We need a battery cat toy for the pet brand we supply: a hidden mouse toy, where a feather runs round a circular slot and through three domed hideouts. It stops and turns back so the cat keeps hunting. They'll take about 30,000 a year. It's a middle-priced toy, but they reopen the price every year and bill us for returns, so bench time must stay short and it has to survive real cats.

One lap should be at least 700 mm, and the top speed at least 0.5 m/s. It must fit a 350 x 350 x 100 mm space in the carton and weigh under 800 g with batteries. A cat may land with all its weight on one paw: take 60 N, anywhere inside the feather's path or on top of a hideout. Nothing may break, and the feather should keep running. A paw that traps the feather shouldn't feel more than 1.5 N. Each hideout needs a hole of 25 mm or more for a paw. The label is agreed at 4.5 V and 1 W, with 8 hours of play from one set of ordinary shop batteries. One button gives four speeds and off, lights show that it's on, and it should switch itself off if forgotten.

It lives on the floor among hair and litter, so keep those out of the drive. Owners should lift the hideouts off by hand for cleaning and change a chewed feather with a screwdriver. The battery compartment must need a tool to open. We're a plastics moulder with a small assembly bench: no more than one side action in any mould, and only screwdrivers and soldering irons on the bench.

**Design reasoning**

**What the cat asks of it**

1. **Lap and speed.** The slot runs on a 126 mm radius, so a lap is 2π × 126 = 792 mm. At 50 rpm the feather moves at 0.66 m/s. The disc is 300 mm across; the hideouts need three lobes beyond it, which make the toy 315 mm long.

2. **Worst loads.** A paw about 40 mm wide at the slot's inner edge has its centre near 103 mm from the toy's axis. There 60 N tries to tip the centre plate. The same 60 N may stand on a dome. A trapped feather loads the drive, and a paw may also press it down or pull it up.

**An island in the middle of a turning drive**

3. **Fixed centre, ring round it.** The slot cuts the centre plate off from the rim, so its support must rise through the drive.
   - If the whole centre turned with the feather, a cat standing on it would stall it. On a 35 mm radius rail, friction alone takes 60 N × 0.2 × 0.035 m = 0.42 N m, against 0.3 N m from the gearbox through the gears.
   - A carriage under the slot would have to carry motor and cells, or need sliding contacts.
   - So four tray posts pass through a fixed hub. A ring gear turns round the hub and carries an arm. No wire crosses a moving joint.

4. **Gears.** The posts and board fill a hub of 28 mm radius, and a 60-tooth ring of module 1 just clears it. A 20-tooth pinion gives 3:1, so a stock 150 rpm gear motor gives 50 rpm. The ring is acetal and the pinion nylon, an unlike pair. Motor collar and ring journal both lie in the lower hub, so one moulding sets the 20 mm centre distance.

5. **Bearing.** The ring lies on a greased rail and runs round the hub's 72 mm edge with 0.3 mm radial play. The upper hub's flange traps it with 0.4 mm end play. At the lure that play is about 0.5 mm of droop, out of 3 mm under the arm's skid.

**Letting the cat win**

6. **Slip clutch.** Without one, the gearbox's rated 0.1 N m puts 0.1 × 3 / 0.126 = 2.4 N on the paw. Six dogs with 35° flanks join the pinion to its hub under a 3.4 N spring. Slip is meant to come at 0.045 N m, or 0.045 × 3 / 0.126 = 1.1 N at the lure. The flanks alone give only 3.4 N × 6 mm × tan 35° = 0.014 N m; friction, and the spring's further squeeze to 4.2 N as the pinion rises, must supply the rest. With a friction of 0.2 they bring it to only about 0.03 N m; for 0.045 the spring would then have to press about 1.5 times as hard. Trial clutches must settle its force before release, and every clutch is checked before fitting. On the pinion it carries a third of the ring's torque.

7. **Torque chain.** Running needs an estimated 0.03 N m at the ring, or 0.01 at the pinion. The clutch is meant to pass 0.045 and the gearbox is rated at 0.1. The pinion's tooth load is 0.045 / 0.010 = 4.5 N, which the gearbox's output bearings take.

8. **Springy arm.** The arm is a nylon blade 3 mm thick. A paw on the lure bends it 3 mm, until a skid stands on the tray's smooth floor. The strain at the lug is about 3 × 3 × 1.5 / 70² = 0.3%.

**A plate that overhangs its posts**

9. **Ribs and posts.** With the load 103 mm out and the posts at 14 mm, the lever is 89 mm. The two far screws each hold 60 × 89 / 28 / 2 = 95 N, or 60 × 108 / 28 / 2 = 116 N with the load on the very lip; their grip in the plate's bosses has to be tested at that load. The plate has a 2.5 mm skin on 32 radial and six ring ribs, about 11 mm deep near the hub and 4 mm at the lip. The lip clears the arm by 7.8 mm. In plain ABS that paw would sink it an estimated 5.5 mm, and the same load on the very lip, 108 mm beyond the posts, up to 5.5 × (108 / 89)³ = 9.8 mm. So the plate's ABS has 20% glass fibre, which makes it at least twice as stiff. If a third of the sink lies in the posts and tray, which stay plain, the lip sinks 9.8 × (1/3 + 2/3 / 2) = 6.5 mm. Over the ring gear's screw bosses, nearer the centre, the ribs have only 2.3 mm, and the domes' toes, about 80 mm out, pass 5.9 mm over the arm.

10. **Domes located by the rim only.** Located by both sides, a dome would bind as the plate tilts. So two hooks snap into the rim, while the inner foot rests on the plate with 0.8 mm sideways play and two toes under its lip. A sinking plate still takes the toes down with it, which loads the hooks. Screws would need a tool at every cleaning. Each dome has holes of 32, 22 and 16 mm.

**Power under the sweep**

11. **Three AA cells.** Eight hours at an estimated 0.2 A is 1.6 Ah. AAA cells hold about 1 Ah, AA cells about 2 Ah when drained to 0.9 V each. C cells, 26.2 mm thick on a door whose top is at 3.6 mm, would reach 29.8 mm, but the arm's underside is at 25.5 mm. AA cells fit in a well with its roof at 18.7 mm.

12. **Board, button and leads.** One board in the hub carries switch and four lamps; controller, motor bridge and current sensing have still to be laid out on it. The button is flush; after 1.3 mm its skirt stands on the board, which two hub bosses prop, so the switch never bottoms. Leads are gripped in slits in the tray's ribs. The cells' plug has three poles and the motor's two, so they can't be swapped.

13. **Hair and litter.** The slot must stay open. The ring's skirt, the hub's flange and the plate's ring ribs shield the gears, and a wall 18 mm high closes the wiring off from the track.

**Making**

- Housing and hubs: moulded ABS, in the centre plate with 20% glass fibre, for which its mould needs hardened steel. At 30,000 a year moulds pay, and one tray replaces many brackets. Walls are mostly 1.6 to 2 mm, with draft on most tall faces.
- Ring and clutch hub: moulded acetal. Pinion, arm and ferrule: moulded nylon.
- Side actions: one for the dome's hooks, one for the ferrule's screw pilot. The rim's lobe bores and the pinion's window, where mould halves meet, lean 3°.
- Contacts: stamped spring steel, nickel plated, 0.2 mm thick.
- Clutch spring: coiled from 0.7 mm stainless wire.
- Control board: two-layer FR4.
- Bought: gear motor and its capacitor, switch, lamps, plugs and sockets, cells, feathers, six rubber feet, 20 tapping screws, and an M3 screw with brass insert for the door, which is opened often.

**Assembly and service**

1. Press the insert into the tray hot; fit the contacts, bend their tabs over and solder the leads.
2. Solder capacitor and leads to the motor, screw it under the lower hub and slide both down the posts.
3. Push the clutch, which comes built and checked, onto the shaft.
4. Screw the arm to the ring and lower it into mesh; add the upper hub and its two screws.
5. Fit board and plugs, and run the drive while it is open.
6. Screw on the rim; place the button; screw the plate from below.
7. Turn the arm over the hole in the tray, drop in the ferrule, which comes with its feathers glued in, and screw it from below. A chewed feather is changed from below too, in one piece with its ferrule.
8. Tuck in each dome's toes and press its outer side down. Fit cells, door and feet.

**Check against the brief**

- Lap 700 mm: met, 792 mm.
- Speed 0.5 m/s: 0.66 m/s at the motor's rated speed; to be tested under load.
- Space of 350 × 350 × 100 mm: met, 300 × 315 × 85 mm.
- Mass under 800 g: not shown yet. The estimate of about 730 g leaves only 9%, so the pieces' volumes must be summed and the first toy weighed.
- 60 N on plate and domes: to be tested, also for hooks that let go as the plate sinks, and for ribs that press the hub's flange, 0.3 mm below them, toward the ring. The brief allows a paw on the plate's very lip too, where an estimated 6.5 of the 7.8 mm over the arm are used. The test must cover that place, and look for cracks, as glass fibre makes ABS less tough. If the drive binds, posts and ribs must be stiffer; if hooks let go, their barbs must be deeper.
- Trapped feather, 1.5 N: about 1.1 N at the intended slip; to be tested, as it depends on friction.
- Paw hole of 25 mm: met, 32 mm outside and about 30 mm at its narrowest.
- 4.5 V: met, 3 × 1.5 V. 1 W: 4.5 × 0.2 = 0.9 W estimated; to be measured with the lamps lit, as their current isn't set yet. Eight hours: to be tested.
- Four speeds, stopping and turning back, lights and self-off: missed so far. The controller has to be chosen, the circuit with its motor bridge laid out on the board, and the control program written; the model has the lamps and the switch, but not these chips.
- Hair and litter: to be tested. A hole under the track lets some litter out.
- Domes off by hand: 20 to 35 N estimated, to be tested; that is firm for some owners. If it proves too firm, the hooks' 0.8 mm barbs must be made shallower without losing their hold under a paw.
- Feather change and battery door by screwdriver: met, one screw each.
- One side action per mould: met, one each for dome and ferrule, none for the rest.
- Only screwdrivers and soldering irons: missed in three points. The clutch's slip check needs a flatted peg and a torque gauge, the feathers are glued in, and the motor bridge, a leadless chip, has to come ready mounted on the board. Suppliers must therefore deliver the clutch built and checked, and the feathers glued into their ferrules, as well as the mounted board; what this adds to the price has to be asked.
- Price and bench time: not costed. Both need quotes for the bought parts and a timed trial build before release.

One point outside the 60 N zone stays open. The rim's edge between two feet overhangs their line by 25 mm, so 7.2 N × 125 / 25 = 36 N there can begin to tip the toy, counted at the feet's centres. More feet there would cover the rim's screws. The tray's flat underside lies 2 mm above the floor and reaches 146 mm from the axis, 21 mm beyond the feet's line, so it stops the toy at a tilt of about 2 / 21, or 5°. The pet brand has to be asked whether it may tilt so far; if not, the rim's screws must move to make room for feet.

design.py (build123d, millimetres) builds the pieces and their assembly, and ends with product, the parts list, where each made piece names the folder of its shop programs. Its other words: bodies: what moves as one, the first standing still; joins: how the copies of a body hold; joints: a tree, each at 0 in the pose drawn; holds_by: the pair that keeps a setting, or hand, or load; flexible: thin and springy; stops: copies that meet at the end of a range; couples: gears, screws, belts and cables; springs: their two ends; cables: drawn only; order: each copy with the way it comes from, and how far; show: about six seconds of the product at work; set: formed after fitting; carries: the load of its use; yearly: how many are made in a year; spec: the ratings, loads, sizes and flows of such a product; turn: leaves its place by turning; drives: what moves each axis; tools: tool points with their payload. Part 1 of 2:

FILE: design.py
"""Hidden Mouse cat toy: a feather runs round a circular slot, through three domed hideouts."""

from math import acos, atan2, copysign, cos, degrees, hypot, pi, radians, sin, sqrt, tan

from build123d import *


# Mouldings
WALL = 2  # outer walls
THIN = 1.6  # inner walls
RIB = 1.0  # at the tip
DRAFT, SKIN_DRAFT, FINE_DRAFT = 1, 1.5, 0.6  # degrees
SHUT_DRAFT = 3  # degrees, on the edges of windows where a mould's halves shut on each other
PLAY = 0.3  # between mouldings that run on each other
FIT = 0.15  # round a pilot
LEAD_IN = 0.4
BLEND = 0.5  # at the roots of bosses
ROOT_R, WALL_R = 0.6, THIN / 2  # inside corners: at the roots of ribs, and between walls

# Tapping screws in their bosses
SCREW_D, PILOT_D, CLEAR_D, BOSS_D = 2.6, 2.1, 2.9, 5.5
SLIM_BOSS_D, PILOT_DEPTH = 5.2, 7.5  # behind a face that shows; in a blind boss
HEAD_ROOM_D, HEAD_SEAT, POST_D = 5.6, 1.8, 8.6  # the well round a head, the wall under it, and its post

# Body: plate and rim share one spherical crown
DISC_R = 150
CROWN_R = 1000
TOP_Z = 50  # over the floor
UNDER_Z, SEAM_Z = 2, 14  # the tray's underside and its seam with the rim
FLOOR_Z = UNDER_Z + WALL
EDGE_R = 4
TRACK_R, SLOT_W = 126, 7
PLATE_R, RIM_R = TRACK_R - SLOT_W / 2, TRACK_R + SLOT_W / 2
LAP_H, LAP_T, LAP_INSET = 2, 1, 1.4  # the tray's locating lip
SKIRT_T = 1.8  # the rim's skirt and the lips along the slot
RIM_SCREW_R, RIM_BOSS_Z = 139.5, 28
FOOT_D, FOOT_H, FOOT_R, LOBE_FOOT_R = 12, 2.5, 138, 152  # between the lobes, and under them
FLOOR_RIB, FLOOR_RIB_Z, DECK_SEAT_R = 1.3, 22, 29  # the ribs rise to the hub's deck inside that radius
FLOOR_RIB_ENDS = ((0, 57), (180, 123), (305,), (235,))  # degrees at the guard wall, for each of the plate's posts
FAN_OFFSET = 1.5  # those ribs start so far outside a post's axis, which leaves room for the radii between them
CROSS_RIB_Y = 39  # before and behind the motor
GUARD_R, GUARD_T, PIT_R = 117.5, 1.5, 45  # the wall between the lure's way and the wiring
LIP_Z = 36.3  # the plate's lip and ribs end in one plane
PLATE_T, PLATE_RIB, PLATE_RING, PLATE_RIBS = 2.5, 1.3, 1.3, 32
PLATE_RINGS, CROSS_TIES = (26.4, 31.5, 37, 44, 66, 101), (13.2, -14.6)  # radii; y of two ribs from boss to boss
PLATE_EDGE, BUTTON_MOUTH_R = 0.5, 0.7

# Domes, about their own centres; +x points away from the toy's axis
DOME_R, DOME_ORBIT, DOME_Z = 44, 120, TOP_Z - 9
DOME_ANGLES = (30, 150, 270)
ARCH_HALF_W, ARCH_H = 26, 35
DOME_HOLES = ((24, 4, 32), (-20, 9, 22), (-5, -14.5, 16))  # x, y, diameter
SEAT_Z, INNER_SEAT_Z = DOME_Z - 4, DOME_Z + 3  # a dome's feet stand on the rim and on the plate
REST_ANGLES, REST_R = (-45, 45), 41
POCKET_R, PLATE_POCKET_R = DOME_R + PLAY, DOME_R + 0.8  # the rim locates a dome; on the plate it floats
BORE_R, CATCH_Z = 41.6, 29  # the lobe's opening, and the ledge under it
HOOK_AT, HOOK_W, HOOK_T, BARB, BARB_H, HOOK_PLAY = 28, 9, 1.2, 0.8, 3, 0.25  # short hooks, as the dome's wall gives with them
BARB_RAMP = 60  # degrees; a finger in the large hole lifts a dome's outer side with 20 to 35 N
BARB_DROP = BARB / tan(radians(BARB_RAMP))
HOOK_R = BORE_R - 0.05
TOE_AT, TOE_W, TOE_R, TOE_REACH = 22, 8, 44.15, 2  # rigid toes reach so far under the plate's lip
KEEPER_AT, KEEPER_R, KEEPER_H = 15, 39.6, 3  # two teeth behind a dome's outer foot
KEY_T = 1.2  # two ribs of the dome stand between those teeth, and keep its arches on the track

# Button and lamps
BUTTON_D, BUTTON_DISH = 16, 0.4  # the cap is flush, so that a paw stands on the plate
BUTTON_FLANGE_D, BUTTON_FLANGE_T = 18.2, 1
BUTTON_TRAVEL = 1.3  # until the cap's skirt stands on the board
BUTTON_WALL, BUTTON_STEM_D = 1.4, 2.2
GUIDE_R, GUIDE_Z = 9.6, TOP_Z - 4  # the collar that guides the button
BUTTON_LIFT = 0.6  # free play under the collar, so that no tolerance holds the switch down
BUTTON_FLANGE_Z = GUIDE_Z - BUTTON_LIFT
LAMP_R, LAMP_HOLE_D = 11.3, 2.4
LAMP_ANGLES = (210, 250, 290, 330)

# Gears
MODULE, PRESSURE_ANGLE, BACKLASH = 1, 20, 0.2
PINION_TEETH, RING_TEETH = 20, 60
RATIO = RING_TEETH / PINION_TEETH
PINION_Y = MODULE * (RING_TEETH - PINION_TEETH) / 2

# Gear motor of the TT pattern, about its output shaft
GEARBOX_W, GEARBOX_H, GEARBOX_L, MOTOR_L, NOSE = 22.5, 18.5, 36.8, 64, 11.2
SHAFT_D, SHAFT_FLATS, SHAFT_L, COLLAR_D = 5.4, 3.7, 9, 7.2
MOUNT_PITCH, MOUNT_Y, PIP_D, PIP_Y = 17.5, -20.6, 4, -11.2
TAG_X, TAG_Y = 6.5, -53.5  # solder tags
MOTOR_PILOT_D, MOTOR_BOSS_D = 2.3, 6.2

# Hub
DECK_Z, DECK_R = 25.5, 36  # the lower hub lies on the gearbox
DECK_TOP = DECK_Z + WALL
RAIL_Z = 28.5
HUB_R, HUB_FLANGE_R, HUB_TOP = 28, 34, LIP_Z - PLAY
HUB_FLOOR = DECK_TOP + THIN
WINDOW_R = 12.3  # round the pinion
STRAP_WINDOW = (13.2, 24.5, -20.2)  # width, length, middle
PLUG_WINDOW, PLUG_WINDOWS = (7, 8.5), [(x, -3.7) for x in (21.6, -21.6)]  # the plugs come up through them, beside the board
POST_X, POST_Y = 16.5, 14
PLATE_SCREWS = [(x, y) for y in (POST_Y, -POST_Y) for x in (POST_X, -POST_X)]
POST_SOCKET, POST_FIT = 1.5, 0.1  # the plate's bosses stand so deep in the tray's posts
HUB_SCREWS = [(x, 4.5) for x in (21.5, -21.5)]
MOTOR_SCREWS = [(x, PINION_Y + MOUNT_Y) for x in (MOUNT_PITCH / 2, -MOUNT_PITCH / 2)]

# Slip clutch and pinion
CLUTCH_Z, CLUTCH_D, SLEEVE_D, SLEEVE_TOP = 27.9, 15, 7.6, 43
PINION_Z, PINION_H, PINION_WEB = 29.2, 5, 1.8
DOGS, DOG_H, DOG_TIP, DOG_R, DOG_FLANK = 6, 0.8, 0.6, (4.8, 7.2), 35  # the flanks rise at so many degrees
SPRING_D, SPRING_WIRE, SPRING_COILS, SPRING_FREE = 9.6, 0.7, 3, 15.4  # 3.4 N, slips at 0.045 N m
SPRING_Z, SPRING_ROOM_D = PINION_Z + PINION_WEB, SPRING_D + 1.6
SPRING_FITTED = SLEEVE_TOP - SPRING_Z
WASHER_D, WASHER_T, CLUTCH_SCREW_L = 10, 0.6, 8  # the clutch screw's washer head
CLUTCH_STOP_Z = 46.2  # a rib of the plate keeps the clutch from working off its shaft

# Ring, arm and lure; +x runs along the arm
LURE_ANGLE = 221
BAND_R, RING_R, RING_SKIRT_Z, RING_WEB = 34, 38, 25.7, 1.8
END_PLAY = 0.4
RING_TOP = HUB_TOP - THIN - END_PLAY
GATE_PADS, GATE_PAD_W, GATE_PAD_R = (0, 120, 240), 2, 37  # the ring is gated on three pads, outside the hub's flange
LUG_END, LUG_RIB, LUG_LIP = 56, 1.2, 1.3
ARM_SCREWS = [(43.5, 0), (51.5, 0)]
ARM_Z, ARM_TOP, ARM_SEAT = RAIL_Z - 3, RAIL_Z, 2.5
ARM_START, ARM_ROOT_W, ARM_TIP_W = 39, 14, 10
SKID_D, SKID_EDGE, SKID_Z = 9, 0.9, FLOOR_Z + 3  # a paw on the lure sets it down on the tray's smooth floor
STEM_D, STEM_COLLAR_D, STEM_COLLAR_T = 3.4, 6, 0.8
SHANK_D, SHANK_Z, SHANK_FIT, SHANK_KEY = 5.5, ARM_TOP - 7, 0.08, (1.4, 0.9, 4)  # the key's width, height and length
QUILL_Z, FERRULE_D, FERRULE_L = TOP_Z - 1.6, 5.6, 9
QUILL_D, QUILL_L, GLUE_LINE = 2.8, 9.5, 0.1  # the bound end of the tuft
TRAIL = 105  # degrees from the arm to the tuft
VANES = ((12, 64, 10, 5, 10), (2, 71, 13, 7, -6), (-6, 54, 14, 4, 8), (-15, 51, 13, 2, -8))  # yaw, length, width, rise, roll

# Control board, with a 6 x 6 x 5 long-travel tactile switch and JST PH sockets
BOARD_Z, BOARD_T, BOARD_R, BOARD_EDGE_Y, BOARD_NOTCH_R = 33, 1.6, 25, 10, 5.1
BOARD_TOP = BOARD_Z + BOARD_T
BOARD_SHOULDER = (19.3, 0.5)  # the corner of the notch for each lead
BOARD_SCREWS, BOARD_HOLE_D = [(x, -19) for x in (9, -9)], 2.7
SWITCH_W, SWITCH_BODY_H, SWITCH_H, PLUNGER_D, PLUNGER_H, PLUNGER_TRAVEL = 6, 3.1, 5, 3, 2.6, 1.6
LED_PITCH, LED_HOLE_D, LED_LIFT = 2.54, 0.9, 6  # the lamps stand on their leads, close under their holes
SOCKET_X, SUPPLY_Y, MOTOR_SOCKET_Y = 15.9, -4, -3.5  # cells on +x, motor on -x
SUPPLY_POLES, MOTOR_POLES = 3, 2  # the cells' plug, with its middle pole empty, is too wide for the motor's socket
SOCKET_W, SOCKET_END, SOCKET_H, PIN_PITCH, PIN_HOLE_D, PIN_OFFSET, PLUG_HEAD = 4.5, 1.95, 6, 2, 0.75, 0.55, 1.9  # JST PH
WIRE_D, WIRE_Z = 1.3, FLOOR_RIB_Z - 2  # 26 AWG

# Leaf contacts, about the cell's axis
STRIP_T, STRIP_BEND_R, LEAF_W, LEAF_DROP, LEAF_LEAN, LEAF_TAIL = 0.2, 1.2, 6, 5.8, 30, 1.2
LEAF_FREE, LEAF_PRESS = 8, 0.2  # degrees that a leaf is bent further than it sits, and how far it is drawn into the cell
CONTACT_W, CONTACT_DROP, CONTACT_CORNER = 13, 4.5, 0.5
TAB_W, TAB_L, TAB_HOLE_D = 3, 3, 1.2
LEAF_REACH = 2 * (STRIP_T + STRIP_BEND_R) + LEAF_DROP * tan(radians(LEAF_LEAN))

# Well for three AA cells (IEC LR6), and its door
CELL_D, CELL_L, CELL_PITCH, CELL_Z = 14.3, 50.3, 15.2, 11.1
WELL_Y, WELL_W, ROOF_Z, GROOVE = 84, 46, 18.7, 1.1
WELL_L = CELL_L + 2 * (LEAF_REACH - LEAF_PRESS)
WELL_BOX = (WELL_L + 2 * THIN, WELL_W + 2 * THIN)
DOOR_L, DOOR_W, DOOR_Y, DOOR_CORNER = 70, 64, 80, 4
DOOR_TOP, DOOR_EDGE = UNDER_Z + THIN, DOOR_Y + DOOR_W / 2
DOOR_SCREW, DOOR_CUP_D, DOOR_HEAD_D, DOOR_HOLE_D, DOOR_HEAD_Z, DOOR_CUP_Z = (0, 53.5), 9, 6.2, 3.2, 4.6, 6
INSERT_D, INSERT_L, INSERT_DEPTH, INSERT_BOSS_D = 4, 4, 5.5, 7.6  # M3 heat-set insert, in its catalogue's hole
DOOR_TABS, DOOR_TAB_W, DOOR_TAB_L, DOOR_TAB_T = (18, -18), 8, 2.5, 1.3
TAB_NOTCH_L, TAB_NOTCH_Z, NAIL_NOTCH_X, NAIL_NOTCH_D = 7, 6.4, 15, 10
DIVIDER_H, GUIDE_POST, GUIDE_POST_Z = 5, (1.3, 4.6), 9
CELL_WAYS = ((-1, 1), (0, -1), (1, 1))  # place across the well in cell pitches, and the end where plus lies
CELL_NUB, CELL_FLOAT, CELL_STOP_Z = 1.2, 0.8, 14.3  # a cell can be pushed so far before the stop at its minus end
SHOULDER_T, SHOULDER_Z = 2.2, 9.6  # two at each plus end
STOP_RAMP = (1.5, 2.6)  # the lead-in of stops and shoulders
SIGN, SIGN_X, SIGN_DEPTH = (6, 1.2), 17, 0.3  # plus and minus in the well's roof
LINKS = [(-1, 0.5), (1, -0.5)]  # end of the well, and place across it in cell pitches
TERMINALS = [(1, 1), (-1, -1)]  # plus, minus
CLIP_POST, CLIP_FORK, CLIP_GAP = (39, 74), (5, 1.3), 1  # the gap pinches the insulation
CLIPS_ALONG_Y = [(x, CROSS_RIB_Y) for x in (25.5, 21)]  # red, black
CLIPS_ALONG_X = [(POST_X, 44), (-POST_X, 44), (-POST_X, -34.5), (-POST_X, -30.5)]  # black twice, yellow, blue

UP = (Align.CENTER, Align.CENTER, Align.MIN)
CENTRE, PINION_AT = [(0, 0)], [(0, PINION_Y)]


def polar(r, angles):
    return [(r * cos(radians(a)), r * sin(radians(a))) for a in angles]


def lean(height, draft=DRAFT):
    """How far a drafted face leans over its height."""
    return abs(height) * tan(radians(draft))


def crown(r, under=0):
    """The height of the top at radius r, or of a face that lies so far under it."""
    return TOP_Z - CROWN_R + sqrt((CROWN_R - under) ** 2 - r**2)


DOME_PLACES = polar(DOME_ORBIT, DOME_ANGLES)
RIM_SCREWS = polar(RIM_SCREW_R, range(0, 360, 60))
FEET = polar(LOBE_FOOT_R, DOME_ANGLES) + polar(FOOT_R, [a + 60 for a in DOME_ANGLES])
LAMPS = polar(LAMP_R, LAMP_ANGLES)
LOBE_R = DOME_R + lean(DOME_Z - SEAT_Z) + lean(SEAT_Z - SEAM_Z, SKIN_DRAFT)
POST_Z = HUB_TOP - POST_SOCKET  # the plate stands here, on four posts of the tray that pass through the hub
POST_HOLE_D = POST_D + 2 * lean(HUB_TOP - DECK_Z, FINE_DRAFT) + 2 * POST_FIT
LURE_AT = polar(TRACK_R, [LURE_ANGLE])


# Features that the mouldings share


def cones(places, d, tip_z, root_z, draft=DRAFT, mode=Mode.ADD):
    """Bosses or cored holes: d across at the tip, and wider toward the root."""
    height = abs(tip_z - root_z)
    radii = (d / 2, d / 2 + lean(height, draft))
    with Locations(*[(x, y, min(tip_z, root_z)) for x, y in places]):
        if draft:
            Cone(*(radii if tip_z < root_z else radii[::-1]), height, align=UP, mode=mode)
        else:
            Cylinder(d / 2, height, align=UP, mode=mode)


def bosses(places, d, tip_z, root_z, draft=DRAFT, blend=BLEND):
    """Bosses that are blended into a flat wall."""
    r, rise = d / 2 + lean(tip_z - root_z, draft), blend if tip_z > root_z else -blend
    with BuildPart(mode=Mode.PRIVATE) as boss:
        with BuildSketch(Plane.XZ):
            with BuildLine():
                Polyline((r, root_z + rise), (d / 2, tip_z), (0, tip_z), (0, root_z), (r + blend, root_z))
                ThreePointArc((r + blend, root_z), (r + blend / 3, root_z + rise / 3), (r, root_z + rise))
            make_face()
        revolve(axis=Axis.Z)
    with Locations(*places):
        add(boss.part)


def cup(d, tip_z, root_z, edge, draft=DRAFT):
    """A drafted drum, d across at its tip, where its edge is rounded."""
    with BuildPart(mode=Mode.PRIVATE) as drum:
        cones(CENTRE, d, tip_z, root_z, draft)
        if edge:
            fillet(drum.edges().filter_by(GeomType.CIRCLE).sort_by(SortBy.RADIUS)[0], edge)
    return drum.part


def holes(places, d, z0, z1):
    """Short cored holes, without draft."""
    cones(places, d, z0, z1, 0, Mode.SUBTRACT)


def pilots(places, mouth_z, end_z, d=PILOT_D):
    """Drafted holes for tapping screws, with a lead-in; d holds half way down."""
    cones(places, d - lean(end_z - mouth_z, FINE_DRAFT), end_z, mouth_z, FINE_DRAFT, Mode.SUBTRACT)
    lead_ins(places, d, mouth_z, 1 if end_z > mouth_z else -1)


def lead_ins(places, d, mouth_z, way, size=LEAD_IN):
    """Chamfers at the mouths of holes that run up (way 1) or down (-1)."""
    cones(places, d - size, mouth_z + way * 1.5 * size, mouth_z, 45, Mode.SUBTRACT)


def blocks(places, x_size, y_size, tip_z, root_z, corner=0, draft=DRAFT, mode=Mode.ADD):
    """Pads or cored pockets: their sizes hold at the tip, and grow toward the root."""
    grow = lean(tip_z - root_z, draft)
    for x, y in places:
        with BuildSketch(Plane((x, y, root_z), x_dir=(1, 0, 0), z_dir=(0, 0, tip_z - root_z))) as root:
            if corner:
                RectangleRounded(x_size + 2 * grow, y_size + 2 * grow, corner + grow)
            else:
                Rectangle(x_size + 2 * grow, y_size + 2 * grow)
        extrude(root.sketch, amount=abs(tip_z - root_z), taper=draft, mode=mode)


def webs(lines, tip_z, root_z, tip=RIB, draft=DRAFT, mode=Mode.ADD):
    """Straight ribs, each from one point to another."""
    root = tip + 2 * lean(tip_z - root_z, draft)
    with BuildPart(mode=Mode.PRIVATE) as fan:
        for start, end in lines:
            way = Vector(end) - Vector(start)
            with BuildSketch(Plane(start, x_dir=way.rotate(Axis.Z, 90), z_dir=way)):
                polygon((-tip / 2, tip_z), (tip / 2, tip_z), (root / 2, root_z), (-root / 2, root_z))
            extrude(amount=way.length, dir=way)
    add(fan.part, mode=mode)


def ribs(spans, tip_z, root_z, tip=RIB, draft=DRAFT, mode=Mode.ADD):
    """Radial ribs, each given by its angle and its first and last radius."""
    webs([polar(r0, [angle]) + polar(r1, [angle]) for angle, r0, r1 in spans], tip_z, root_z, tip, draft, mode)


def polygon(*points, mode=Mode.ADD):
    """A face through the points, whichever way round they run."""
    area = sum(a[0] * b[1] - b[0] * a[1] for a, b in zip(points, points[1:] + points[:1]))
    Polygon(*(points if area > 0 else points[::-1]), align=None, mode=mode)


def turned(*points, arc=360, start=0, mode=Mode.ADD):
    """A ring, or a part of one, whose section runs through the points (radius, z)."""
    with BuildSketch(Plane.XZ) as section:
        polygon(*points)
    revolve(Rot(0, 0, start) * section.sketch, Axis.Z, arc, mode=mode)


def rounded_bays(bays, mouth_z):
    """The bays between ribs, which are open at mouth_z, with a radius in each of their corners."""
    rounded = []
    for bay in bays:
        corners, faces = [], [(face, face.edges()) for face in bay.faces()]
        for edge in bay.edges():
            at = edge @ 0.5
            normals = [face.normal_at(at) for face, edges in faces if edge in edges]
            turn = normals[0] - normals[-1]
            if abs(at.Z - mouth_z) > ROOT_R and turn.length > 0.1 and not bay.is_inside(at + turn / 20):
                corners.append(edge)
        rounded.append(bay.fillet(ROOT_R, corners))
    return rounded


def lobed(inset, root_z, tip_z, edge=0):
    """The disc with its three lobes, less inset, narrowing from root_z to tip_z, where its edge is rounded."""
    with BuildPart(mode=Mode.PRIVATE) as body:
        for places, r in ((CENTRE, DISC_R), (DOME_PLACES, LOBE_R)):
            drum = cup(2 * (r - inset - lean(tip_z - root_z, SKIN_DRAFT)), tip_z, root_z, edge, SKIN_DRAFT)
            with Locations(*places):
                add(drum)
    return body.part


def crowned(r, z, under, edge, bore, bore_edge=0, broken=fillet):
    """A drum of radius r at height z that rises to the crown, or to a face under it, with a broken edge and a bore of that radius."""
    top_r = r - lean(crown(r, under) - z, SKIN_DRAFT)
    corner, mouth = (top_r, crown(top_r, under)), (bore, crown(bore, under))
    with BuildPart(mode=Mode.PRIVATE) as drum:
        with BuildSketch(Plane.XZ) as section:
            with BuildLine():
                Polyline(mouth, (bore - lean(mouth[1] - z), z), (r, z), corner)
                ThreePointArc(corner, ((r + bore) / 2, crown((r + bore) / 2, under)), mouth)
            make_face()
            broken(section.vertices().sort_by_distance(corner)[0], edge)
            if bore_edge:
                fillet(section.vertices().sort_by_distance(mouth)[0], bore_edge)
        revolve(axis=Axis.Z)
    return drum.part


def gear_outline(teeth, addendum, dedendum, thickness):
    """Involute teeth, the first on +x; thickness is a tooth's on the pitch circle."""
    pitch_r, pressure = MODULE * teeth / 2, radians(PRESSURE_ANGLE)
    base_r, tip_r, root_r = pitch_r * cos(pressure), pitch_r + addendum * MODULE, pitch_r - dedendum * MODULE
    start_r = max(base_r, root_r)

    def flank(r, tooth, side):
        roll = acos(min(base_r / r, 1))
        half = thickness / (2 * pitch_r) + tan(pressure) - pressure - tan(roll) + roll
        return polar(r, [360 * tooth / teeth + side * degrees(half)])[0]

    with BuildSketch(mode=Mode.PRIVATE) as outline:
        with BuildLine():
            for k in range(teeth):
                for side in (-1, 1):
                    ThreePointArc(*(flank(r, k, side) for r in (start_r, pitch_r, tip_r)))
                    if root_r < start_r:
                        Line(flank(root_r, k, side), flank(start_r, k, side))
                Line(flank(tip_r, k, -1), flank(tip_r, k, 1))
                Line(flank(root_r, k, 1), flank(root_r, k + 1, -1))
        make_face()
    return outline.sketch


# Housing


def contact_place(end, across):
    return Pos(end * WELL_L / 2, WELL_Y + across * CELL_PITCH, CELL_Z) * Rot(0, 0, 90 + end * 90)


def cell_stop(face, width, tip_z):
    """A rib that hangs from the well's roof at its +x end, with a ramp that leads the cell in."""
    back, face = WELL_L / 2 - GROOVE - FIT, face + lean(ROOF_Z - tip_z, FINE_DRAFT)
    with BuildPart(mode=Mode.PRIVATE) as stop:
        blocks([((face + back) / 2, 0)], back - face, width, tip_z, ROOF_Z, draft=FINE_DRAFT)
        with BuildSketch(Plane.XZ):
            with Locations((face, tip_z)):
                polygon((-STOP_RAMP[0], 0), (STOP_RAMP[0], 0), (-STOP_RAMP[0], 2 * STOP_RAMP[1]))
        extrude(amount=width, both=True, mode=Mode.SUBTRACT)
    return stop.part


def cell_well():
    """The room for cells and contacts, open from below."""
    roof_top = ROOF_Z + THIN
    with BuildPart(mode=Mode.PRIVATE) as well:
        blocks([(0, WELL_Y)], WELL_L, WELL_W, ROOF_Z, UNDER_Z, draft=FINE_DRAFT)
        # Its corners are round, but for the two at the roof's ends, in which the contacts seat
        upright, roof = well.edges().group_by(Axis.Z)[1:]
        fillet(upright + roof.filter_by(Axis.X), WALL_R)
        # Ribs part the cells; posts stand before the contacts' edges
        post_x = WELL_L / 2 - GROOVE - THIN / 2
        between = [WELL_Y + side * CELL_PITCH / 2 for side in (1, -1)]
        beside = [WELL_Y + side * WELL_W / 2 for side in (1, -1)]
        blocks([(0, y) for y in between], 2 * post_x, RIB, ROOF_Z - DIVIDER_H, ROOF_Z, mode=Mode.SUBTRACT)
        fillet([edge for wire in well.faces().sort_by(Axis.Z)[-1].inner_wires() for edge in wire.edges().filter_by(Axis.X)], ROOT_R)
        posts = [(end * post_x, y) for end in (1, -1) for y in between + beside]
        blocks(posts, *GUIDE_POST, GUIDE_POST_Z, ROOF_Z, draft=FINE_DRAFT, mode=Mode.SUBTRACT)
        # At the plus end two shoulders let only a cell's nub reach the leaf; at the minus end a stop keeps a hand from overbending it
        shoulder, stop = cell_stop(CELL_L / 2 - CELL_NUB, SHOULDER_T, SHOULDER_Z), cell_stop(CELL_L / 2 + CELL_FLOAT, WALL, CELL_STOP_Z)
        for across, way in CELL_WAYS:
            y = WELL_Y + across * CELL_PITCH
            for side in (1, -1):
                add(Pos(0, y + side * (LEAF_W / 2 + PLAY + SHOULDER_T / 2)) * Rot(0, 0, 90 - way * 90) * shoulder, mode=Mode.SUBTRACT)
            add(Pos(0, y) * Rot(0, 0, 90 + way * 90) * stop, mode=Mode.SUBTRACT)
            blocks([(SIGN_X, y), (-SIGN_X, y)], *SIGN, ROOF_Z + SIGN_DEPTH, ROOF_Z, draft=0)
            blocks([(way * SIGN_X, y)], *SIGN[::-1], ROOF_Z + SIGN_DEPTH, ROOF_Z, draft=0)
        # Slots for the contacts' tabs
        slots = [(end * (WELL_L - GROOVE) / 2, WELL_Y + across * CELL_PITCH) for end, across in LINKS + TERMINALS]
        blocks(slots, GROOVE, TAB_W + 2 * FIT, roof_top, ROOF_Z, draft=0)
    return well.part


def base_pockets():
    """All that is cored into the tray from below."""
    with BuildPart(mode=Mode.PRIVATE) as pockets:
        add(cell_well())
        # The door's recess, its insert, and notches for its tabs
        blocks([(0, DOOR_Y)], DOOR_L + 2 * PLAY, DOOR_W + 2 * PLAY, DOOR_TOP, UNDER_Z, DOOR_CORNER + PLAY, draft=0)
        cones([DOOR_SCREW], DOOR_CUP_D + 2 * PLAY, DOOR_CUP_Z, UNDER_Z)
        cones([DOOR_SCREW], INSERT_D - lean(INSERT_DEPTH, FINE_DRAFT), DOOR_CUP_Z + INSERT_DEPTH, DOOR_CUP_Z, FINE_DRAFT)
        cones([DOOR_SCREW], INSERT_D - LEAD_IN, DOOR_CUP_Z + LEAD_IN, DOOR_CUP_Z, 45)
        notches = [(x, DOOR_EDGE + PLAY - TAB_NOTCH_L / 2) for x in DOOR_TABS]
        blocks(notches, DOOR_TAB_W + 2 * PLAY, TAB_NOTCH_L, TAB_NOTCH_Z, DOOR_TOP, draft=0)
        # Wells for the screws of plate and rim, and recesses for the feet
        for places, top in ((PLATE_SCREWS, POST_Z), (RIM_SCREWS, RIM_BOSS_Z)):
            cones(places, HEAD_ROOM_D, top - HEAD_SEAT, UNDER_Z, FINE_DRAFT)
            cones(places, CLEAR_D, top, top - HEAD_SEAT, 0)
        cones(HUB_SCREWS, CLEAR_D, DECK_Z - PILOT_DEPTH - THIN, UNDER_Z, FINE_DRAFT)
        cones(FEET, FOOT_D + 2 * PLAY, FOOT_H, UNDER_Z, 0)
        # A hole under the track lets a driver reach the lure's screw, and lets litter out
        cones(LURE_AT, HEAD_ROOM_D, FLOOR_Z, UNDER_Z, 10)
    return pockets.part


def base_room():
    """The tray's inside, before its ribs and posts."""
    return lobed(LAP_INSET + LAP_T - lean(LAP_H, SKIN_DRAFT), SEAM_Z + LAP_H, FLOOR_Z, EDGE_R - WALL)


def floor_bays():
    """The room inside the guard wall. Deep ribs box the motor in and fan out from the plate's posts; none crosses the track."""
    with BuildPart(mode=Mode.PRIVATE) as bays:
        cones(CENTRE, 2 * GUARD_R, FLOOR_Z, DECK_Z, FINE_DRAFT)
        cones(DOME_PLACES, 2 * (PIT_R + GUARD_T), DECK_Z, FLOOR_Z, FINE_DRAFT, Mode.SUBTRACT)
        lines = [((x + copysign(FAN_OFFSET, x), y), end) for (x, y), angles in zip(PLATE_SCREWS, FLOOR_RIB_ENDS) for end in polar(GUARD_R + WALL, angles)]
        lines += [((x, -GUARD_R), (x, WELL_Y)) for x in (POST_X, -POST_X)] + [((0, WELL_Y), (0, DISC_R))]
        lines += [((-reach, y), (reach, y)) for reach, y in ((DOME_PLACES[0][0], CROSS_RIB_Y), (DISC_R, -CROSS_RIB_Y))]
        webs(lines, DECK_Z, FLOOR_Z, FLOOR_RIB, FINE_DRAFT, Mode.SUBTRACT)
        # The posts are a little stouter under the hub's deck; the cell well is walled in
        cones(PLATE_SCREWS, POST_HOLE_D, DECK_Z, FLOOR_Z, FINE_DRAFT, Mode.SUBTRACT)
        blocks([(0, WELL_Y)], *WELL_BOX, DECK_Z, FLOOR_Z, THIN, mode=Mode.SUBTRACT)
    return rounded_bays(bays.solids(), DECK_Z)


def well_step():
    """The step over the door's recess, with the blend in which the cell well stands on it."""
    top = DOOR_TOP + THIN
    with BuildPart(mode=Mode.PRIVATE) as step:
        blocks([(0, DOOR_Y)], DOOR_L + 2 * WALL, DOOR_W + 2 * WALL, top, FLOOR_Z, DOOR_CORNER + WALL, draft=0)
        blocks([(0, WELL_Y)], *WELL_BOX, DECK_Z, FLOOR_Z, THIN)
        fillet(step.faces().filter_by(Plane.XY).sort_by(Axis.Z)[1].inner_wires()[0].edges(), WALL_R)
        split(bisect_by=Plane.XY.offset(ROOF_Z), keep=Keep.BOTTOM)
    return step.part


def make_base():
    with BuildPart() as base:
        add(lobed(0, SEAM_Z, UNDER_Z, EDGE_R))
        add(lobed(LAP_INSET, SEAM_Z, SEAM_Z + LAP_H, LEAD_IN))
        add(base_room(), mode=Mode.SUBTRACT)
        # The guard wall follows the plate's outline, closes the wiring off from the track and the domes' pits, and ties the ribs' ends together
        with BuildPart():
            bosses(CENTRE, 2 * (GUARD_R + GUARD_T), FLOOR_RIB_Z, FLOOR_Z, FINE_DRAFT, WALL_R)
            pit = cup(2 * PIT_R, FLOOR_Z, FLOOR_RIB_Z, WALL_R, FINE_DRAFT)
            with PolarLocations(DOME_ORBIT, len(DOME_ANGLES), DOME_ANGLES[0]):
                add(pit, mode=Mode.SUBTRACT)
        # Inside it all is cored out but the ribs, which rise to seat the hub's deck
        turned((0, FLOOR_RIB_Z), (DECK_SEAT_R + 1, FLOOR_RIB_Z), (DECK_SEAT_R, DECK_Z), (0, DECK_Z))
        add(floor_bays(), mode=Mode.SUBTRACT)
        # The cell well on its step, with the door's boss
        blocks([(0, WELL_Y)], *(size + 2 * WALL for size in WELL_BOX), ROOF_Z + THIN, FLOOR_RIB_Z, mode=Mode.SUBTRACT)
        add(well_step())
        blocks([(x, DOOR_EDGE + WALL) for x in DOOR_TABS], DOOR_TAB_W + 2 * PLAY, 2 * WALL, FLOOR_Z, DOOR_TOP + THIN, draft=0, mode=Mode.SUBTRACT)
        cones([DOOR_SCREW], DOOR_CUP_D + 2 * PLAY + 2 * THIN, DOOR_CUP_Z + THIN, FLOOR_Z)
        bosses([DOOR_SCREW], INSERT_BOSS_D, DOOR_CUP_Z + INSERT_DEPTH + THIN, DOOR_CUP_Z + THIN)
        # Posts for plate, rim and hub; sockets in the first four locate and clock the plate
        cones(PLATE_SCREWS, POST_D, HUB_TOP, DECK_Z, FINE_DRAFT)
        holes(PLATE_SCREWS, SLIM_BOSS_D + 2 * POST_FIT, POST_Z, HUB_TOP)
        lead_ins(PLATE_SCREWS, SLIM_BOSS_D + 2 * POST_FIT, HUB_TOP, -1, BLEND)
        bosses(RIM_SCREWS, POST_D, RIM_BOSS_Z, FLOOR_Z, FINE_DRAFT)
        bosses(HUB_SCREWS, BOSS_D, DECK_Z, FLOOR_Z, FINE_DRAFT)
        pilots(HUB_SCREWS, DECK_Z, DECK_Z - PILOT_DEPTH)
        # Slits in the ribs and in one post grip the leads
        blocks([CLIP_POST], *CLIP_FORK, FLOOR_RIB_Z, FLOOR_Z, draft=FINE_DRAFT)
        with BuildPart(mode=Mode.SUBTRACT):
            for places, way in (([CLIP_POST, *CLIPS_ALONG_Y], 1), (CLIPS_ALONG_X, -1)):
                gap = (CLIP_GAP, 2 * WALL)[::way]
                blocks(places, *gap, WIRE_Z - WIRE_D / 2, FLOOR_RIB_Z)
                blocks(places, *gap, FLOOR_RIB_Z - BLEND, FLOOR_RIB_Z, draft=30)
        add(base_pockets(), mode=Mode.SUBTRACT)
    return base.part


def keeper(angle):
    """A tooth behind a dome's outer foot. It keeps a paw from pressing the hooks out of their catch, and its flank clocks the dome."""
    face, root_r, top = DOME_R - WALL - FIT, DOME_R - 1, SEAT_Z + KEEPER_H
    with BuildPart(mode=Mode.PRIVATE) as tooth:
        ribs([(angle, KEEPER_R - 1, root_r)], top - 1, CATCH_Z, THIN, FINE_DRAFT)
        ribs([(angle, KEEPER_R - 1, root_r)], top, top - 1, THIN - 2 * lean(1, 25), 25)
        cones(CENTRE, 2 * (KEEPER_R - lean(top - CATCH_Z)), CATCH_Z, top, mode=Mode.SUBTRACT)
        turned((face, SEAT_Z), (face - 0.1, top - 1.5), (face - 1, top), (root_r + 1, top), (root_r + 1, SEAT_Z), arc=20, start=angle - 10, mode=Mode.SUBTRACT)
    return tooth.part


def rim_openings():
    """What is open in the rim from above: its middle, and a stepped pocket for each dome."""
    with BuildPart(mode=Mode.PRIVATE) as openings:
        cones(CENTRE, 2 * RIM_R, SEAT_Z - THIN, TOP_Z)
        cones(DOME_PLACES, 2 * BORE_R, CATCH_Z, SEAT_Z, SHUT_DRAFT)
        cones(DOME_PLACES, 2 * POCKET_R, SEAT_Z, TOP_Z)
    return openings.part


def rim_room():
    """The rim's hollow underside."""
    with BuildPart(mode=Mode.PRIVATE) as room:
        add(crowned(DISC_R - SKIRT_T, SEAM_Z, WALL, EDGE_R - WALL, PLATE_R))
        # Lips along the slot and round the pockets
        cones(CENTRE, 2 * (RIM_R + SKIRT_T), SEAT_Z - THIN, TOP_Z, mode=Mode.SUBTRACT)
        cones(DOME_PLACES, 2 * (POCKET_R + THIN), SEAT_Z - THIN, TOP_Z, mode=Mode.SUBTRACT)
        cones(CENTRE, 2 * TRACK_R, SEAT_Z - THIN, SEAM_Z)
        add(lobed(SKIRT_T, SEAM_Z, CATCH_Z))
        add(lobed(LAP_INSET - PLAY, SEAM_Z, SEAM_Z + LAP_H + PLAY))
    return room.part


def make_rim():
    with BuildPart() as rim:
        add(crowned(DISC_R, SEAM_Z, 0, EDGE_R, TRACK_R))
        cones(DOME_PLACES, 2 * (LOBE_R - lean(SEAT_Z - SEAM_Z, SKIN_DRAFT)), SEAT_Z, SEAM_Z, SKIN_DRAFT)
        add(rim_room(), mode=Mode.SUBTRACT)
        add(rim_openings(), mode=Mode.SUBTRACT)
        teeth = [keeper(side * KEEPER_AT) for side in (1, -1)]
        with PolarLocations(DOME_ORBIT, len(DOME_ANGLES), DOME_ANGLES[0]):
            add(teeth)
        # Screw bosses
        cones(RIM_SCREWS, SLIM_BOSS_D, RIM_BOSS_Z, crown(RIM_SCREW_R, WALL / 2), FINE_DRAFT)
        pilots(RIM_SCREWS, RIM_BOSS_Z, crown(RIM_SCREW_R, WALL))
    return rim.part


def plate_room(wall=PLATE_T):
    """The plate's hollow underside, before its ribs and bosses."""
    with BuildPart(mode=Mode.PRIVATE) as room:
        # The ceiling follows the crown from one ring rib to the next
        lip_r = PLATE_R - SKIRT_T
        radii = [lip_r - lean(crown(lip_r, wall) - LIP_Z, SKIN_DRAFT), *(r + PLATE_RING / 2 for r in PLATE_RINGS[::-1]), GUIDE_R]
        turned((GUIDE_R - lean(crown(GUIDE_R, wall) - LIP_Z), LIP_Z), (lip_r, LIP_Z), *[(r, crown(r, wall)) for r in radii])
        cones(CENTRE, 2 * GUIDE_R + 2, GUIDE_Z, LIP_Z, SKIN_DRAFT)
        cones(DOME_PLACES, 2 * (PLATE_POCKET_R + SKIRT_T), LIP_Z, TOP_Z, mode=Mode.SUBTRACT)
    return room.part


def plate_bay(ring_r, next_r):
    """The room between two radial ribs and two rings, which run straight from rib to rib; it lies along +x."""
    half, start = pi / PLATE_RIBS, ring_r + PLATE_RING
    near, far = (x * tan(half) - PLATE_RIB / 2 / cos(half) for x in (start, next_r))
    high, low = (Vector(x, 0, crown(x, PLATE_T)) for x in (start, next_r))
    with BuildPart(mode=Mode.PRIVATE) as bay:
        with BuildSketch(Plane.XY.offset(LIP_Z)):
            polygon((start, -near), (next_r, -far), (next_r, far), (start, near))
        extrude(amount=TOP_Z - LIP_Z, taper=FINE_DRAFT)
        split(bisect_by=Plane(high, z_dir=(low - high).cross(Vector(0, 1, 0))), keep=Keep.BOTTOM)
    return bay.part


def plate_bays():
    """Ring and radial ribs, deepest at the hub, carry a cat out to the lip."""
    bays = [plate_bay(*radii) for radii in zip(PLATE_RINGS, (*PLATE_RINGS[1:], PLATE_R))]
    places = PolarLocations(0, PLATE_RIBS, 180 / PLATE_RIBS).locations
    # Inside the first ring, webs tie the bosses to it and to each other, and a rib stands over the clutch
    with BuildPart(mode=Mode.PRIVATE) as middle:
        cones(CENTRE, 2 * (PLATE_RINGS[0] - lean(TOP_Z - LIP_Z, FINE_DRAFT)), TOP_Z, LIP_Z, FINE_DRAFT)
        add(plate_room(), mode=Mode.INTERSECT)
        ribs([(degrees(atan2(y, x)), hypot(x, y), PLATE_RINGS[1]) for x, y in PLATE_SCREWS], LIP_Z, TOP_Z, WALL, FINE_DRAFT, Mode.SUBTRACT)
        webs([((-POST_X, y), (POST_X, y)) for y in CROSS_TIES], LIP_Z, TOP_Z, PLATE_RIB, FINE_DRAFT, Mode.SUBTRACT)
        cones(PLATE_SCREWS, SLIM_BOSS_D + 2 * POST_FIT, LIP_Z, TOP_Z, FINE_DRAFT, Mode.SUBTRACT)
        blocks(PINION_AT, PLATE_RIB, SCREW_D * 2, CLUTCH_STOP_Z, TOP_Z, BLEND, mode=Mode.SUBTRACT)
    # The two outer rows end at the lip, and at the walls round the domes' pockets
    with BuildPart(mode=Mode.PRIVATE) as outer:
        add([place * bay for bay in bays[-2:] for place in places])
        add(plate_room(PLATE_T / 2), mode=Mode.INTERSECT)
    inner = [place * bay for bay in rounded_bays(bays[:-2], LIP_Z) for place in places]
    return inner + rounded_bays(middle.solids() + outer.solids(), LIP_Z)


def make_plate():
    with BuildPart() as plate:
        add(crowned(PLATE_R, LIP_Z, 0, PLATE_EDGE, BUTTON_D / 2 + PLAY, BUTTON_MOUTH_R, chamfer))
        cones(DOME_PLACES, 2 * PLATE_POCKET_R, LIP_Z, TOP_Z, mode=Mode.SUBTRACT)
        # Two rests for each dome's inner foot
        with BuildPart(mode=Mode.PRIVATE) as rests:
            ribs([(180 + a, REST_R, PLATE_POCKET_R + 1) for a in REST_ANGLES], INNER_SEAT_Z, LIP_Z, tip=WALL)
        with PolarLocations(DOME_ORBIT, len(DOME_ANGLES), DOME_ANGLES[0]):
            add(rests.part)
        # The screw bosses reach down into the tray's posts
        cones(PLATE_SCREWS, SLIM_BOSS_D, POST_Z, LIP_Z, FINE_DRAFT)
        pilots(PLATE_SCREWS, POST_Z, TOP_Z - PLATE_T - 0.2)
        holes(LAMPS, LAMP_HOLE_D, GUIDE_Z, TOP_Z)
        add(plate_bays(), mode=Mode.SUBTRACT)
    return plate.part


def dome_body(r):
    """A half sphere on a short skirt."""
    foot = SEAT_Z - DOME_Z
    with BuildPart(mode=Mode.PRIVATE) as body:
        with BuildSketch(Plane.YZ):
            with BuildLine():
                Polyline((0, r), (0, foot), (r + lean(foot), foot), (r, 0))
                CenterArc((0, 0), r, 0, 90)
            make_face()
        revolve(axis=Axis.Z)
    return body.part


def peep_holes(grow=0):
    """Cones that lean half as far as the dome's surface, so that their upper sides have draft."""
    with BuildPart(mode=Mode.PRIVATE) as plugs:
        for x, y, d in DOME_HOLES:
            spot = Vector(x, y, sqrt(DOME_R**2 - x**2 - y**2)).normalized()
            middle = spot * sqrt(DOME_R**2 - (d / 2) ** 2)
            axis = (spot + Vector(0, 0, 1)).normalized()
            flare = degrees(acos(axis.Z)) + SKIN_DRAFT
            reach = d / 4 + 1
            with Locations(Plane(middle, z_dir=axis)):
                Cone(d / 2 + grow - lean(reach, flare), d / 2 + grow + lean(reach, flare), 2 * reach)
    return plugs.part


def dome_openings():
    """The lure's way through both arches, and the room under the inner foot, which stands higher than the outer."""
    with BuildPart(mode=Mode.PRIVATE) as openings:
        with BuildSketch(Plane.XZ):
            with Locations((0, SEAT_Z - DOME_Z)):
                Ellipse(ARCH_H, ARCH_HALF_W, rotation=90)
        extrude(amount=2 * DOME_R, both=True)
        with Locations((0, 0, INNER_SEAT_Z - DOME_Z)):
            Box(2 * DOME_R, 3 * DOME_R, DOME_R, align=(Align.MAX, Align.CENTER, Align.MAX))
    return openings.part


def leg_pair(angle, spread, width, section, draft=DRAFT):
    """Two tapered legs of that section, spread degrees to each side of angle."""
    heights = [z for _, z in section]
    with BuildPart(mode=Mode.PRIVATE) as legs:
        turned(*section, arc=90, start=angle - 45)
        spans = [(angle + side * spread, DOME_R / 2, 2 * DOME_R) for side in (1, -1)]
        ribs(spans, min(heights) - 1, max(heights) + 1, width, draft, Mode.INTERSECT)
    return legs.part


def make_dome():
    foot, inner_foot, catch, toe = (z - DOME_Z for z in (SEAT_Z, INNER_SEAT_Z, CATCH_Z - HOOK_PLAY, LIP_Z - HOOK_PLAY))
    with BuildPart() as dome:
        add(dome_body(DOME_R))
        add(dome_body(DOME_R - WALL), mode=Mode.SUBTRACT)
        add(dome_openings(), mode=Mode.SUBTRACT)
        add(peep_holes(), mode=Mode.SUBTRACT)
        # Two toes are tucked under the plate's lip
        root_r, in_wall, tip_r = sqrt(DOME_R**2 - inner_foot**2), DOME_R - WALL / 2, PLATE_POCKET_R + TOE_REACH
        add(leg_pair(180, TOE_AT, TOE_W, [(root_r, inner_foot), (TOE_R, toe), (tip_r - 2 * LEAD_IN, toe), (tip_r, toe - LEAD_IN), (tip_r, toe - THIN),
                                          (TOE_R - THIN, toe - THIN), (root_r - THIN, inner_foot)], SHUT_DRAFT))
        # Then two hooks snap under the ledge in the rim's lobe
        barb = [(HOOK_R, catch), (HOOK_R + BARB, catch - BARB_DROP), (HOOK_R + BARB, catch - BARB_DROP - 0.2), (HOOK_R - PLAY, catch - BARB_H), (HOOK_R - HOOK_T, catch - BARB_H)]
        back_r = HOOK_R - HOOK_T - PLAY
        add(leg_pair(0, HOOK_AT, HOOK_W, [(in_wall, 0), (in_wall, foot), (HOOK_R, foot), *barb, (back_r, sqrt(in_wall**2 - back_r**2))]))
        # Two ribs come down between the rim's teeth
        key_at = KEEPER_AT - degrees(((THIN + KEY_T) / 2 + FIT) / KEEPER_R)
        with BuildPart():
            turned((KEEPER_R, foot), (in_wall, foot), (in_wall, 0), (KEEPER_R - PLAY, sqrt(in_wall**2 - (KEEPER_R - PLAY) ** 2)), arc=90, start=-45)
            ribs([(side * key_at, DOME_R / 2, DOME_R) for side in (1, -1)], foot, DOME_R, KEY_T, FINE_DRAFT, Mode.INTERSECT)
    return dome.part


def button_room():
    """The cap's inside, before its stem."""
    return cup(BUTTON_D - 2 * BUTTON_WALL - 0.2, TOP_Z - BUTTON_DISH - BUTTON_WALL, BOARD_TOP + BUTTON_TRAVEL, BLEND, FINE_DRAFT)


def make_button():
    r, under, skirt_z = BUTTON_D / 2, BUTTON_FLANGE_Z - BUTTON_FLANGE_T, BOARD_TOP + BUTTON_TRAVEL
    middle, edge = (0, TOP_Z - BUTTON_DISH), (r - lean(TOP_Z - BUTTON_FLANGE_Z), TOP_Z)
    with BuildPart() as button:
        # Below its flange a skirt surrounds the switch, and takes an overload to the board where the hub props it
        with BuildSketch(Plane.XZ) as section:
            with BuildLine():
                Polyline(middle, (0, skirt_z), (r, skirt_z), (r + lean(under - skirt_z, FINE_DRAFT), under), (BUTTON_FLANGE_D / 2, under),
                         (BUTTON_FLANGE_D / 2, BUTTON_FLANGE_Z), (r, BUTTON_FLANGE_Z), edge)
                TangentArc(middle, edge, tangent=(1, 0))
            make_face()
            fillet(section.vertices().sort_by_distance(edge)[0], 0.6)
        revolve(axis=Axis.Z)
        # Cored out round the stem that stands on the switch
        add(button_room(), mode=Mode.SUBTRACT)
        bosses(CENTRE, BUTTON_STEM_D, BOARD_TOP + SWITCH_H, middle[1] - BUTTON_WALL, FINE_DRAFT)
    return button.part


def make_door():
    tab_z = FLOOR_Z + HOOK_PLAY
    with BuildPart() as door:
        blocks([(0, DOOR_Y)], DOOR_L, DOOR_W, DOOR_TOP, UNDER_Z, DOOR_CORNER, draft=0)
        # A cup takes the screw's head; a notch beside it takes a fingernail
        cones([DOOR_SCREW], DOOR_CUP_D, DOOR_CUP_Z, DOOR_TOP)
        cones([DOOR_SCREW], DOOR_HEAD_D, DOOR_HEAD_Z, UNDER_Z, mode=Mode.SUBTRACT)
        holes([DOOR_SCREW], DOOR_HOLE_D, DOOR_HEAD_Z, DOOR_CUP_Z)
        holes([(NAIL_NOTCH_X, DOOR_Y - (DOOR_W + NAIL_NOTCH_D) / 2 + WALL)], NAIL_NOTCH_D, UNDER_Z, DOOR_TOP)
        # Two tabs reach over the tray's floor
        with BuildSketch(*[Plane.YZ.offset(x) for x in DOOR_TABS]):
            with Locations((DOOR_EDGE, 0)):
                polygon((-THIN, DOOR_TOP), (0, DOOR_TOP), (0, tab_z), (DOOR_TAB_L - 1, tab_z), (DOOR_TAB_L, tab_z + LEAD_IN),
                        (DOOR_TAB_L, tab_z + DOOR_TAB_T), (-THIN, tab_z + DOOR_TAB_T))
        extrude(amount=DOOR_TAB_W / 2, both=True)
    return door.part


# Hub and drive


def make_lower_hub():
    with BuildPart() as hub:
        # The deck's edge is the ring's journal, and its rail the thrust face
        turned((0, DECK_Z), (DECK_R, DECK_Z), (DECK_R, RAIL_Z - LEAD_IN), (DECK_R - LEAD_IN, RAIL_Z),
               (DECK_R - WALL, RAIL_Z), (DECK_R - WALL - 1, DECK_TOP), (0, DECK_TOP))
        # Bosses take the motor's screws, pilot the upper hub and prop the board under the button's skirt
        bosses(MOTOR_SCREWS, MOTOR_BOSS_D - 2 * lean(BOARD_Z - DECK_TOP), BOARD_Z, DECK_TOP)
        pilots(MOTOR_SCREWS, DECK_Z, BOARD_Z, MOTOR_PILOT_D)
        # The gearbox's collar and pip locate it; its strap lies in a window
        for places, d in ((PINION_AT, COLLAR_D), ([(0, PINION_Y + PIP_Y)], PIP_D)):
            holes(places, d + 0.2, DECK_Z, DECK_TOP)
            lead_ins(places, d + 0.2, DECK_Z, 1, 0.3)
        blocks([(0, STRAP_WINDOW[2])], *STRAP_WINDOW[:2], DECK_TOP, DECK_Z, 1, draft=0, mode=Mode.SUBTRACT)
        # Ways for the plugs, and room for the tips of the board's screws
        blocks(PLUG_WINDOWS, *PLUG_WINDOW, DECK_TOP, DECK_Z, 1, draft=0, mode=Mode.SUBTRACT)
        blocks([(0, BOARD_SCREWS[0][1])], 2 * BOARD_SCREWS[0][0] + CLEAR_D + 1, CLEAR_D + 1, DECK_TOP, DECK_Z, 1, draft=0, mode=Mode.SUBTRACT)
        # It slides down the tray's four posts, which locate and clock it
        holes(PLATE_SCREWS, POST_HOLE_D, DECK_Z, DECK_TOP)
        lead_ins(PLATE_SCREWS, POST_HOLE_D, DECK_Z, 1)
        holes(HUB_SCREWS, CLEAR_D, DECK_Z, DECK_TOP)
    return hub.part

def pinion_window():
    """It runs out through wall and flange, and so leaves no knife edge."""
    with BuildPart(mode=Mode.PRIVATE) as window:
        with BuildSketch(Plane.XY.offset(DECK_TOP)):
            SlotCenterPoint((0, HUB_FLANGE_R), PINION_AT[0], 2 * (WINDOW_R + lean(HUB_TOP - DECK_TOP, SHUT_DRAFT)))
        extrude(amount=HUB_TOP - DECK_TOP, taper=SHUT_DRAFT)
    return window.part


def upper_hub_room():
    return cup(2 * (HUB_R - THIN), HUB_FLOOR, HUB_TOP, WALL_R)


def make_upper_hub():
    under = HUB_TOP - THIN
    with BuildPart() as hub:
        # A cup that holds the board; its flange traps the ring
        turned((0, DECK_TOP), (HUB_R - LEAD_IN, DECK_TOP), (HUB_R, DECK_TOP + LEAD_IN), (HUB_R + lean(under - DECK_TOP), under), (HUB_FLANGE_R, under),
               (HUB_FLANGE_R, HUB_TOP - LEAD_IN), (HUB_FLANGE_R - LEAD_IN, HUB_TOP), (0, HUB_TOP))
        fillet(hub.edges().filter_by(GeomType.CIRCLE).sort_by_distance((HUB_R, 0, under))[0], WALL_R)
        add(upper_hub_room(), mode=Mode.SUBTRACT)
        add(pinion_window(), mode=Mode.SUBTRACT)
        # The tray's posts pass through its floor, two of them beside the pinion
        with BuildSketch(Plane.XY.offset(DECK_TOP)):
            SlotCenterPoint((0, POST_Y), PLATE_SCREWS[0], POST_HOLE_D + 2 * FIT)
        extrude(amount=THIN + WALL_R, mode=Mode.SUBTRACT)
        holes(PLATE_SCREWS[2:], POST_HOLE_D + 2 * FIT, DECK_TOP, HUB_FLOOR + WALL_R)
        blocks(PLUG_WINDOWS, *PLUG_WINDOW, HUB_FLOOR + WALL_R, DECK_TOP, 1, draft=0, mode=Mode.SUBTRACT)
        # Bosses for the board, and pilots on the lower hub's bosses
        bosses(BOARD_SCREWS, BOSS_D, BOARD_Z, HUB_FLOOR)
        pilots(BOARD_SCREWS, BOARD_Z, DECK_TOP)
        holes(HUB_SCREWS, CLEAR_D, DECK_TOP, HUB_FLOOR)
        holes(MOTOR_SCREWS, MOTOR_BOSS_D + 2 * FIT, DECK_TOP, HUB_FLOOR)
        lead_ins(MOTOR_SCREWS, MOTOR_BOSS_D + 2 * FIT, DECK_TOP, 1, BLEND)
    return hub.part


def make_ring():
    journal_r, web_top = DECK_R + PLAY, RAIL_Z + RING_WEB
    lug_w = ARM_ROOT_W + 2 * FIT + 2 * RIB
    with BuildPart() as ring:
        turned((0, RAIL_Z), (journal_r, RAIL_Z), (journal_r, RING_SKIRT_Z + LEAD_IN), (journal_r + LEAD_IN, RING_SKIRT_Z), (RING_R, RING_SKIRT_Z),
               (RING_R, web_top - BLEND), (RING_R - BLEND, web_top), (BAND_R + lean(RING_TOP - web_top), web_top), (BAND_R, RING_TOP), (0, RING_TOP))
        gaps = gear_outline(RING_TEETH, 1.25, 0.85, (pi * MODULE + BACKLASH) / 2)
        extrude(Plane.XY.offset(RAIL_Z) * gaps, amount=RING_TOP - RAIL_Z, dir=(0, 0, 1), mode=Mode.SUBTRACT)
        cones(CENTRE, MODULE * (RING_TEETH - 2), RAIL_Z + 0.6, RAIL_Z, 60, Mode.SUBTRACT)
        # The lug: two bosses and three ribs on a web, and lips that clock the arm
        with BuildSketch(Plane.XY.offset(ARM_TOP)):
            with Locations((LUG_END / 2, 0)):
                RectangleRounded(LUG_END, lug_w, 1)
            Circle(RING_R - 1, mode=Mode.SUBTRACT)
        extrude(amount=RING_WEB)
        lips = [((ARM_START + LUG_END) / 2, side * (lug_w - RIB) / 2) for side in (1, -1)]
        blocks(lips, LUG_END - ARM_START - 2, RIB, ARM_TOP - LUG_LIP, ARM_TOP, draft=0)
        cones(ARM_SCREWS, BOSS_D, RING_TOP, web_top)
        webs([((BAND_R - 1.5, y), (ARM_SCREWS[1][0], y)) for y in (0, ARM_ROOT_W / 2 - 1, 1 - ARM_ROOT_W / 2)], RING_TOP - 1, web_top, LUG_RIB)
        pilots(ARM_SCREWS, ARM_TOP, RING_TOP)
        with BuildPart():
            turned((BAND_R - 1, web_top), (GATE_PAD_R + lean(RING_TOP - web_top), web_top), (GATE_PAD_R, RING_TOP), (BAND_R - 1, RING_TOP))
            ribs([(a, BAND_R / 2, RING_R) for a in GATE_PADS], RING_TOP, web_top, GATE_PAD_W, mode=Mode.INTERSECT)
    return ring.part


def dogs(grow, mode):
    """The clutch's V-shaped dogs, or their notches."""
    tip, height = DOG_TIP / 2 + grow / 2, DOG_H + grow
    root = tip + height / tan(radians(DOG_FLANK))
    with BuildSketch(*[Plane(Rot(0, 0, 360 * k / DOGS) * Plane.YZ.offset(DOG_R[0] - 4 * grow).location) for k in range(DOGS)]) as section:
        with Locations((0, PINION_Z)):
            polygon((-root, 0), (root, 0), (tip, height), (-tip, height))
    extrude(section.sketch, amount=DOG_R[1] - DOG_R[0] + 8 * grow, mode=mode)


def flatted(d, across):
    """The section of the gear motor's shaft."""
    with BuildSketch(mode=Mode.PRIVATE) as section:
        Circle(d / 2)
        Rectangle(2 * d, across, mode=Mode.INTERSECT)
    return section.sketch


def make_clutch_hub():
    top_r, shaft_end = SLEEVE_D / 2 - lean(SLEEVE_TOP - SPRING_Z - DOG_H), DECK_Z + SHAFT_L
    with BuildPart() as hub:
        turned((0, CLUTCH_Z), (CLUTCH_D / 2, CLUTCH_Z), (CLUTCH_D / 2, PINION_Z), (SLEEVE_D / 2, PINION_Z), (SLEEVE_D / 2, SPRING_Z + DOG_H),
               (top_r, SLEEVE_TOP - LEAD_IN), (top_r - LEAD_IN, SLEEVE_TOP), (0, SLEEVE_TOP))
        dogs(0, Mode.ADD)
        # The socket is pushed onto the gear motor's shaft, 5.4 x 3.7, until it stops on its end, where it is 0.08 tight
        extrude(Plane.XY.offset(CLUTCH_Z) * flatted(SHAFT_D + 0.06, SHAFT_FLATS + 0.06), amount=shaft_end - CLUTCH_Z, taper=FINE_DRAFT, mode=Mode.SUBTRACT)
        lead_ins(CENTRE, SHAFT_D + 0.2, CLUTCH_Z, 1, 0.3)
        # The spring's screw goes into the hub itself, so that the clutch is built and tried on a fixed, flatted peg
        pilots(CENTRE, SLEEVE_TOP, shaft_end)
    return hub.part


def make_pinion():
    top = PINION_Z + PINION_H
    with BuildPart() as pinion:
        teeth = gear_outline(PINION_TEETH, 1, 1.25, (pi * MODULE - BACKLASH) / 2)
        extrude(Plane.XY.offset(PINION_Z) * teeth, amount=PINION_H, dir=(0, 0, 1))
        # The tips are chamfered where the ring slides into mesh
        cones(CENTRE, MODULE * PINION_TEETH, top, PINION_Z, 60, Mode.INTERSECT)
        add(cup(SPRING_ROOM_D, SPRING_Z, top, BLEND), mode=Mode.SUBTRACT)
        holes(CENTRE, SLEEVE_D + 0.25, PINION_Z, top)
        lead_ins(CENTRE, SLEEVE_D + 0.25, PINION_Z, 1, 0.3)
        dogs(0.05, Mode.SUBTRACT)
    return pinion.part


def make_clutch_spring():
    with BuildPart() as spring:
        with BuildSketch():
            Circle(SPRING_D / 2)
            Circle(SPRING_D / 2 - SPRING_WIRE, mode=Mode.SUBTRACT)
        extrude(amount=SPRING_FITTED)
    return spring.part
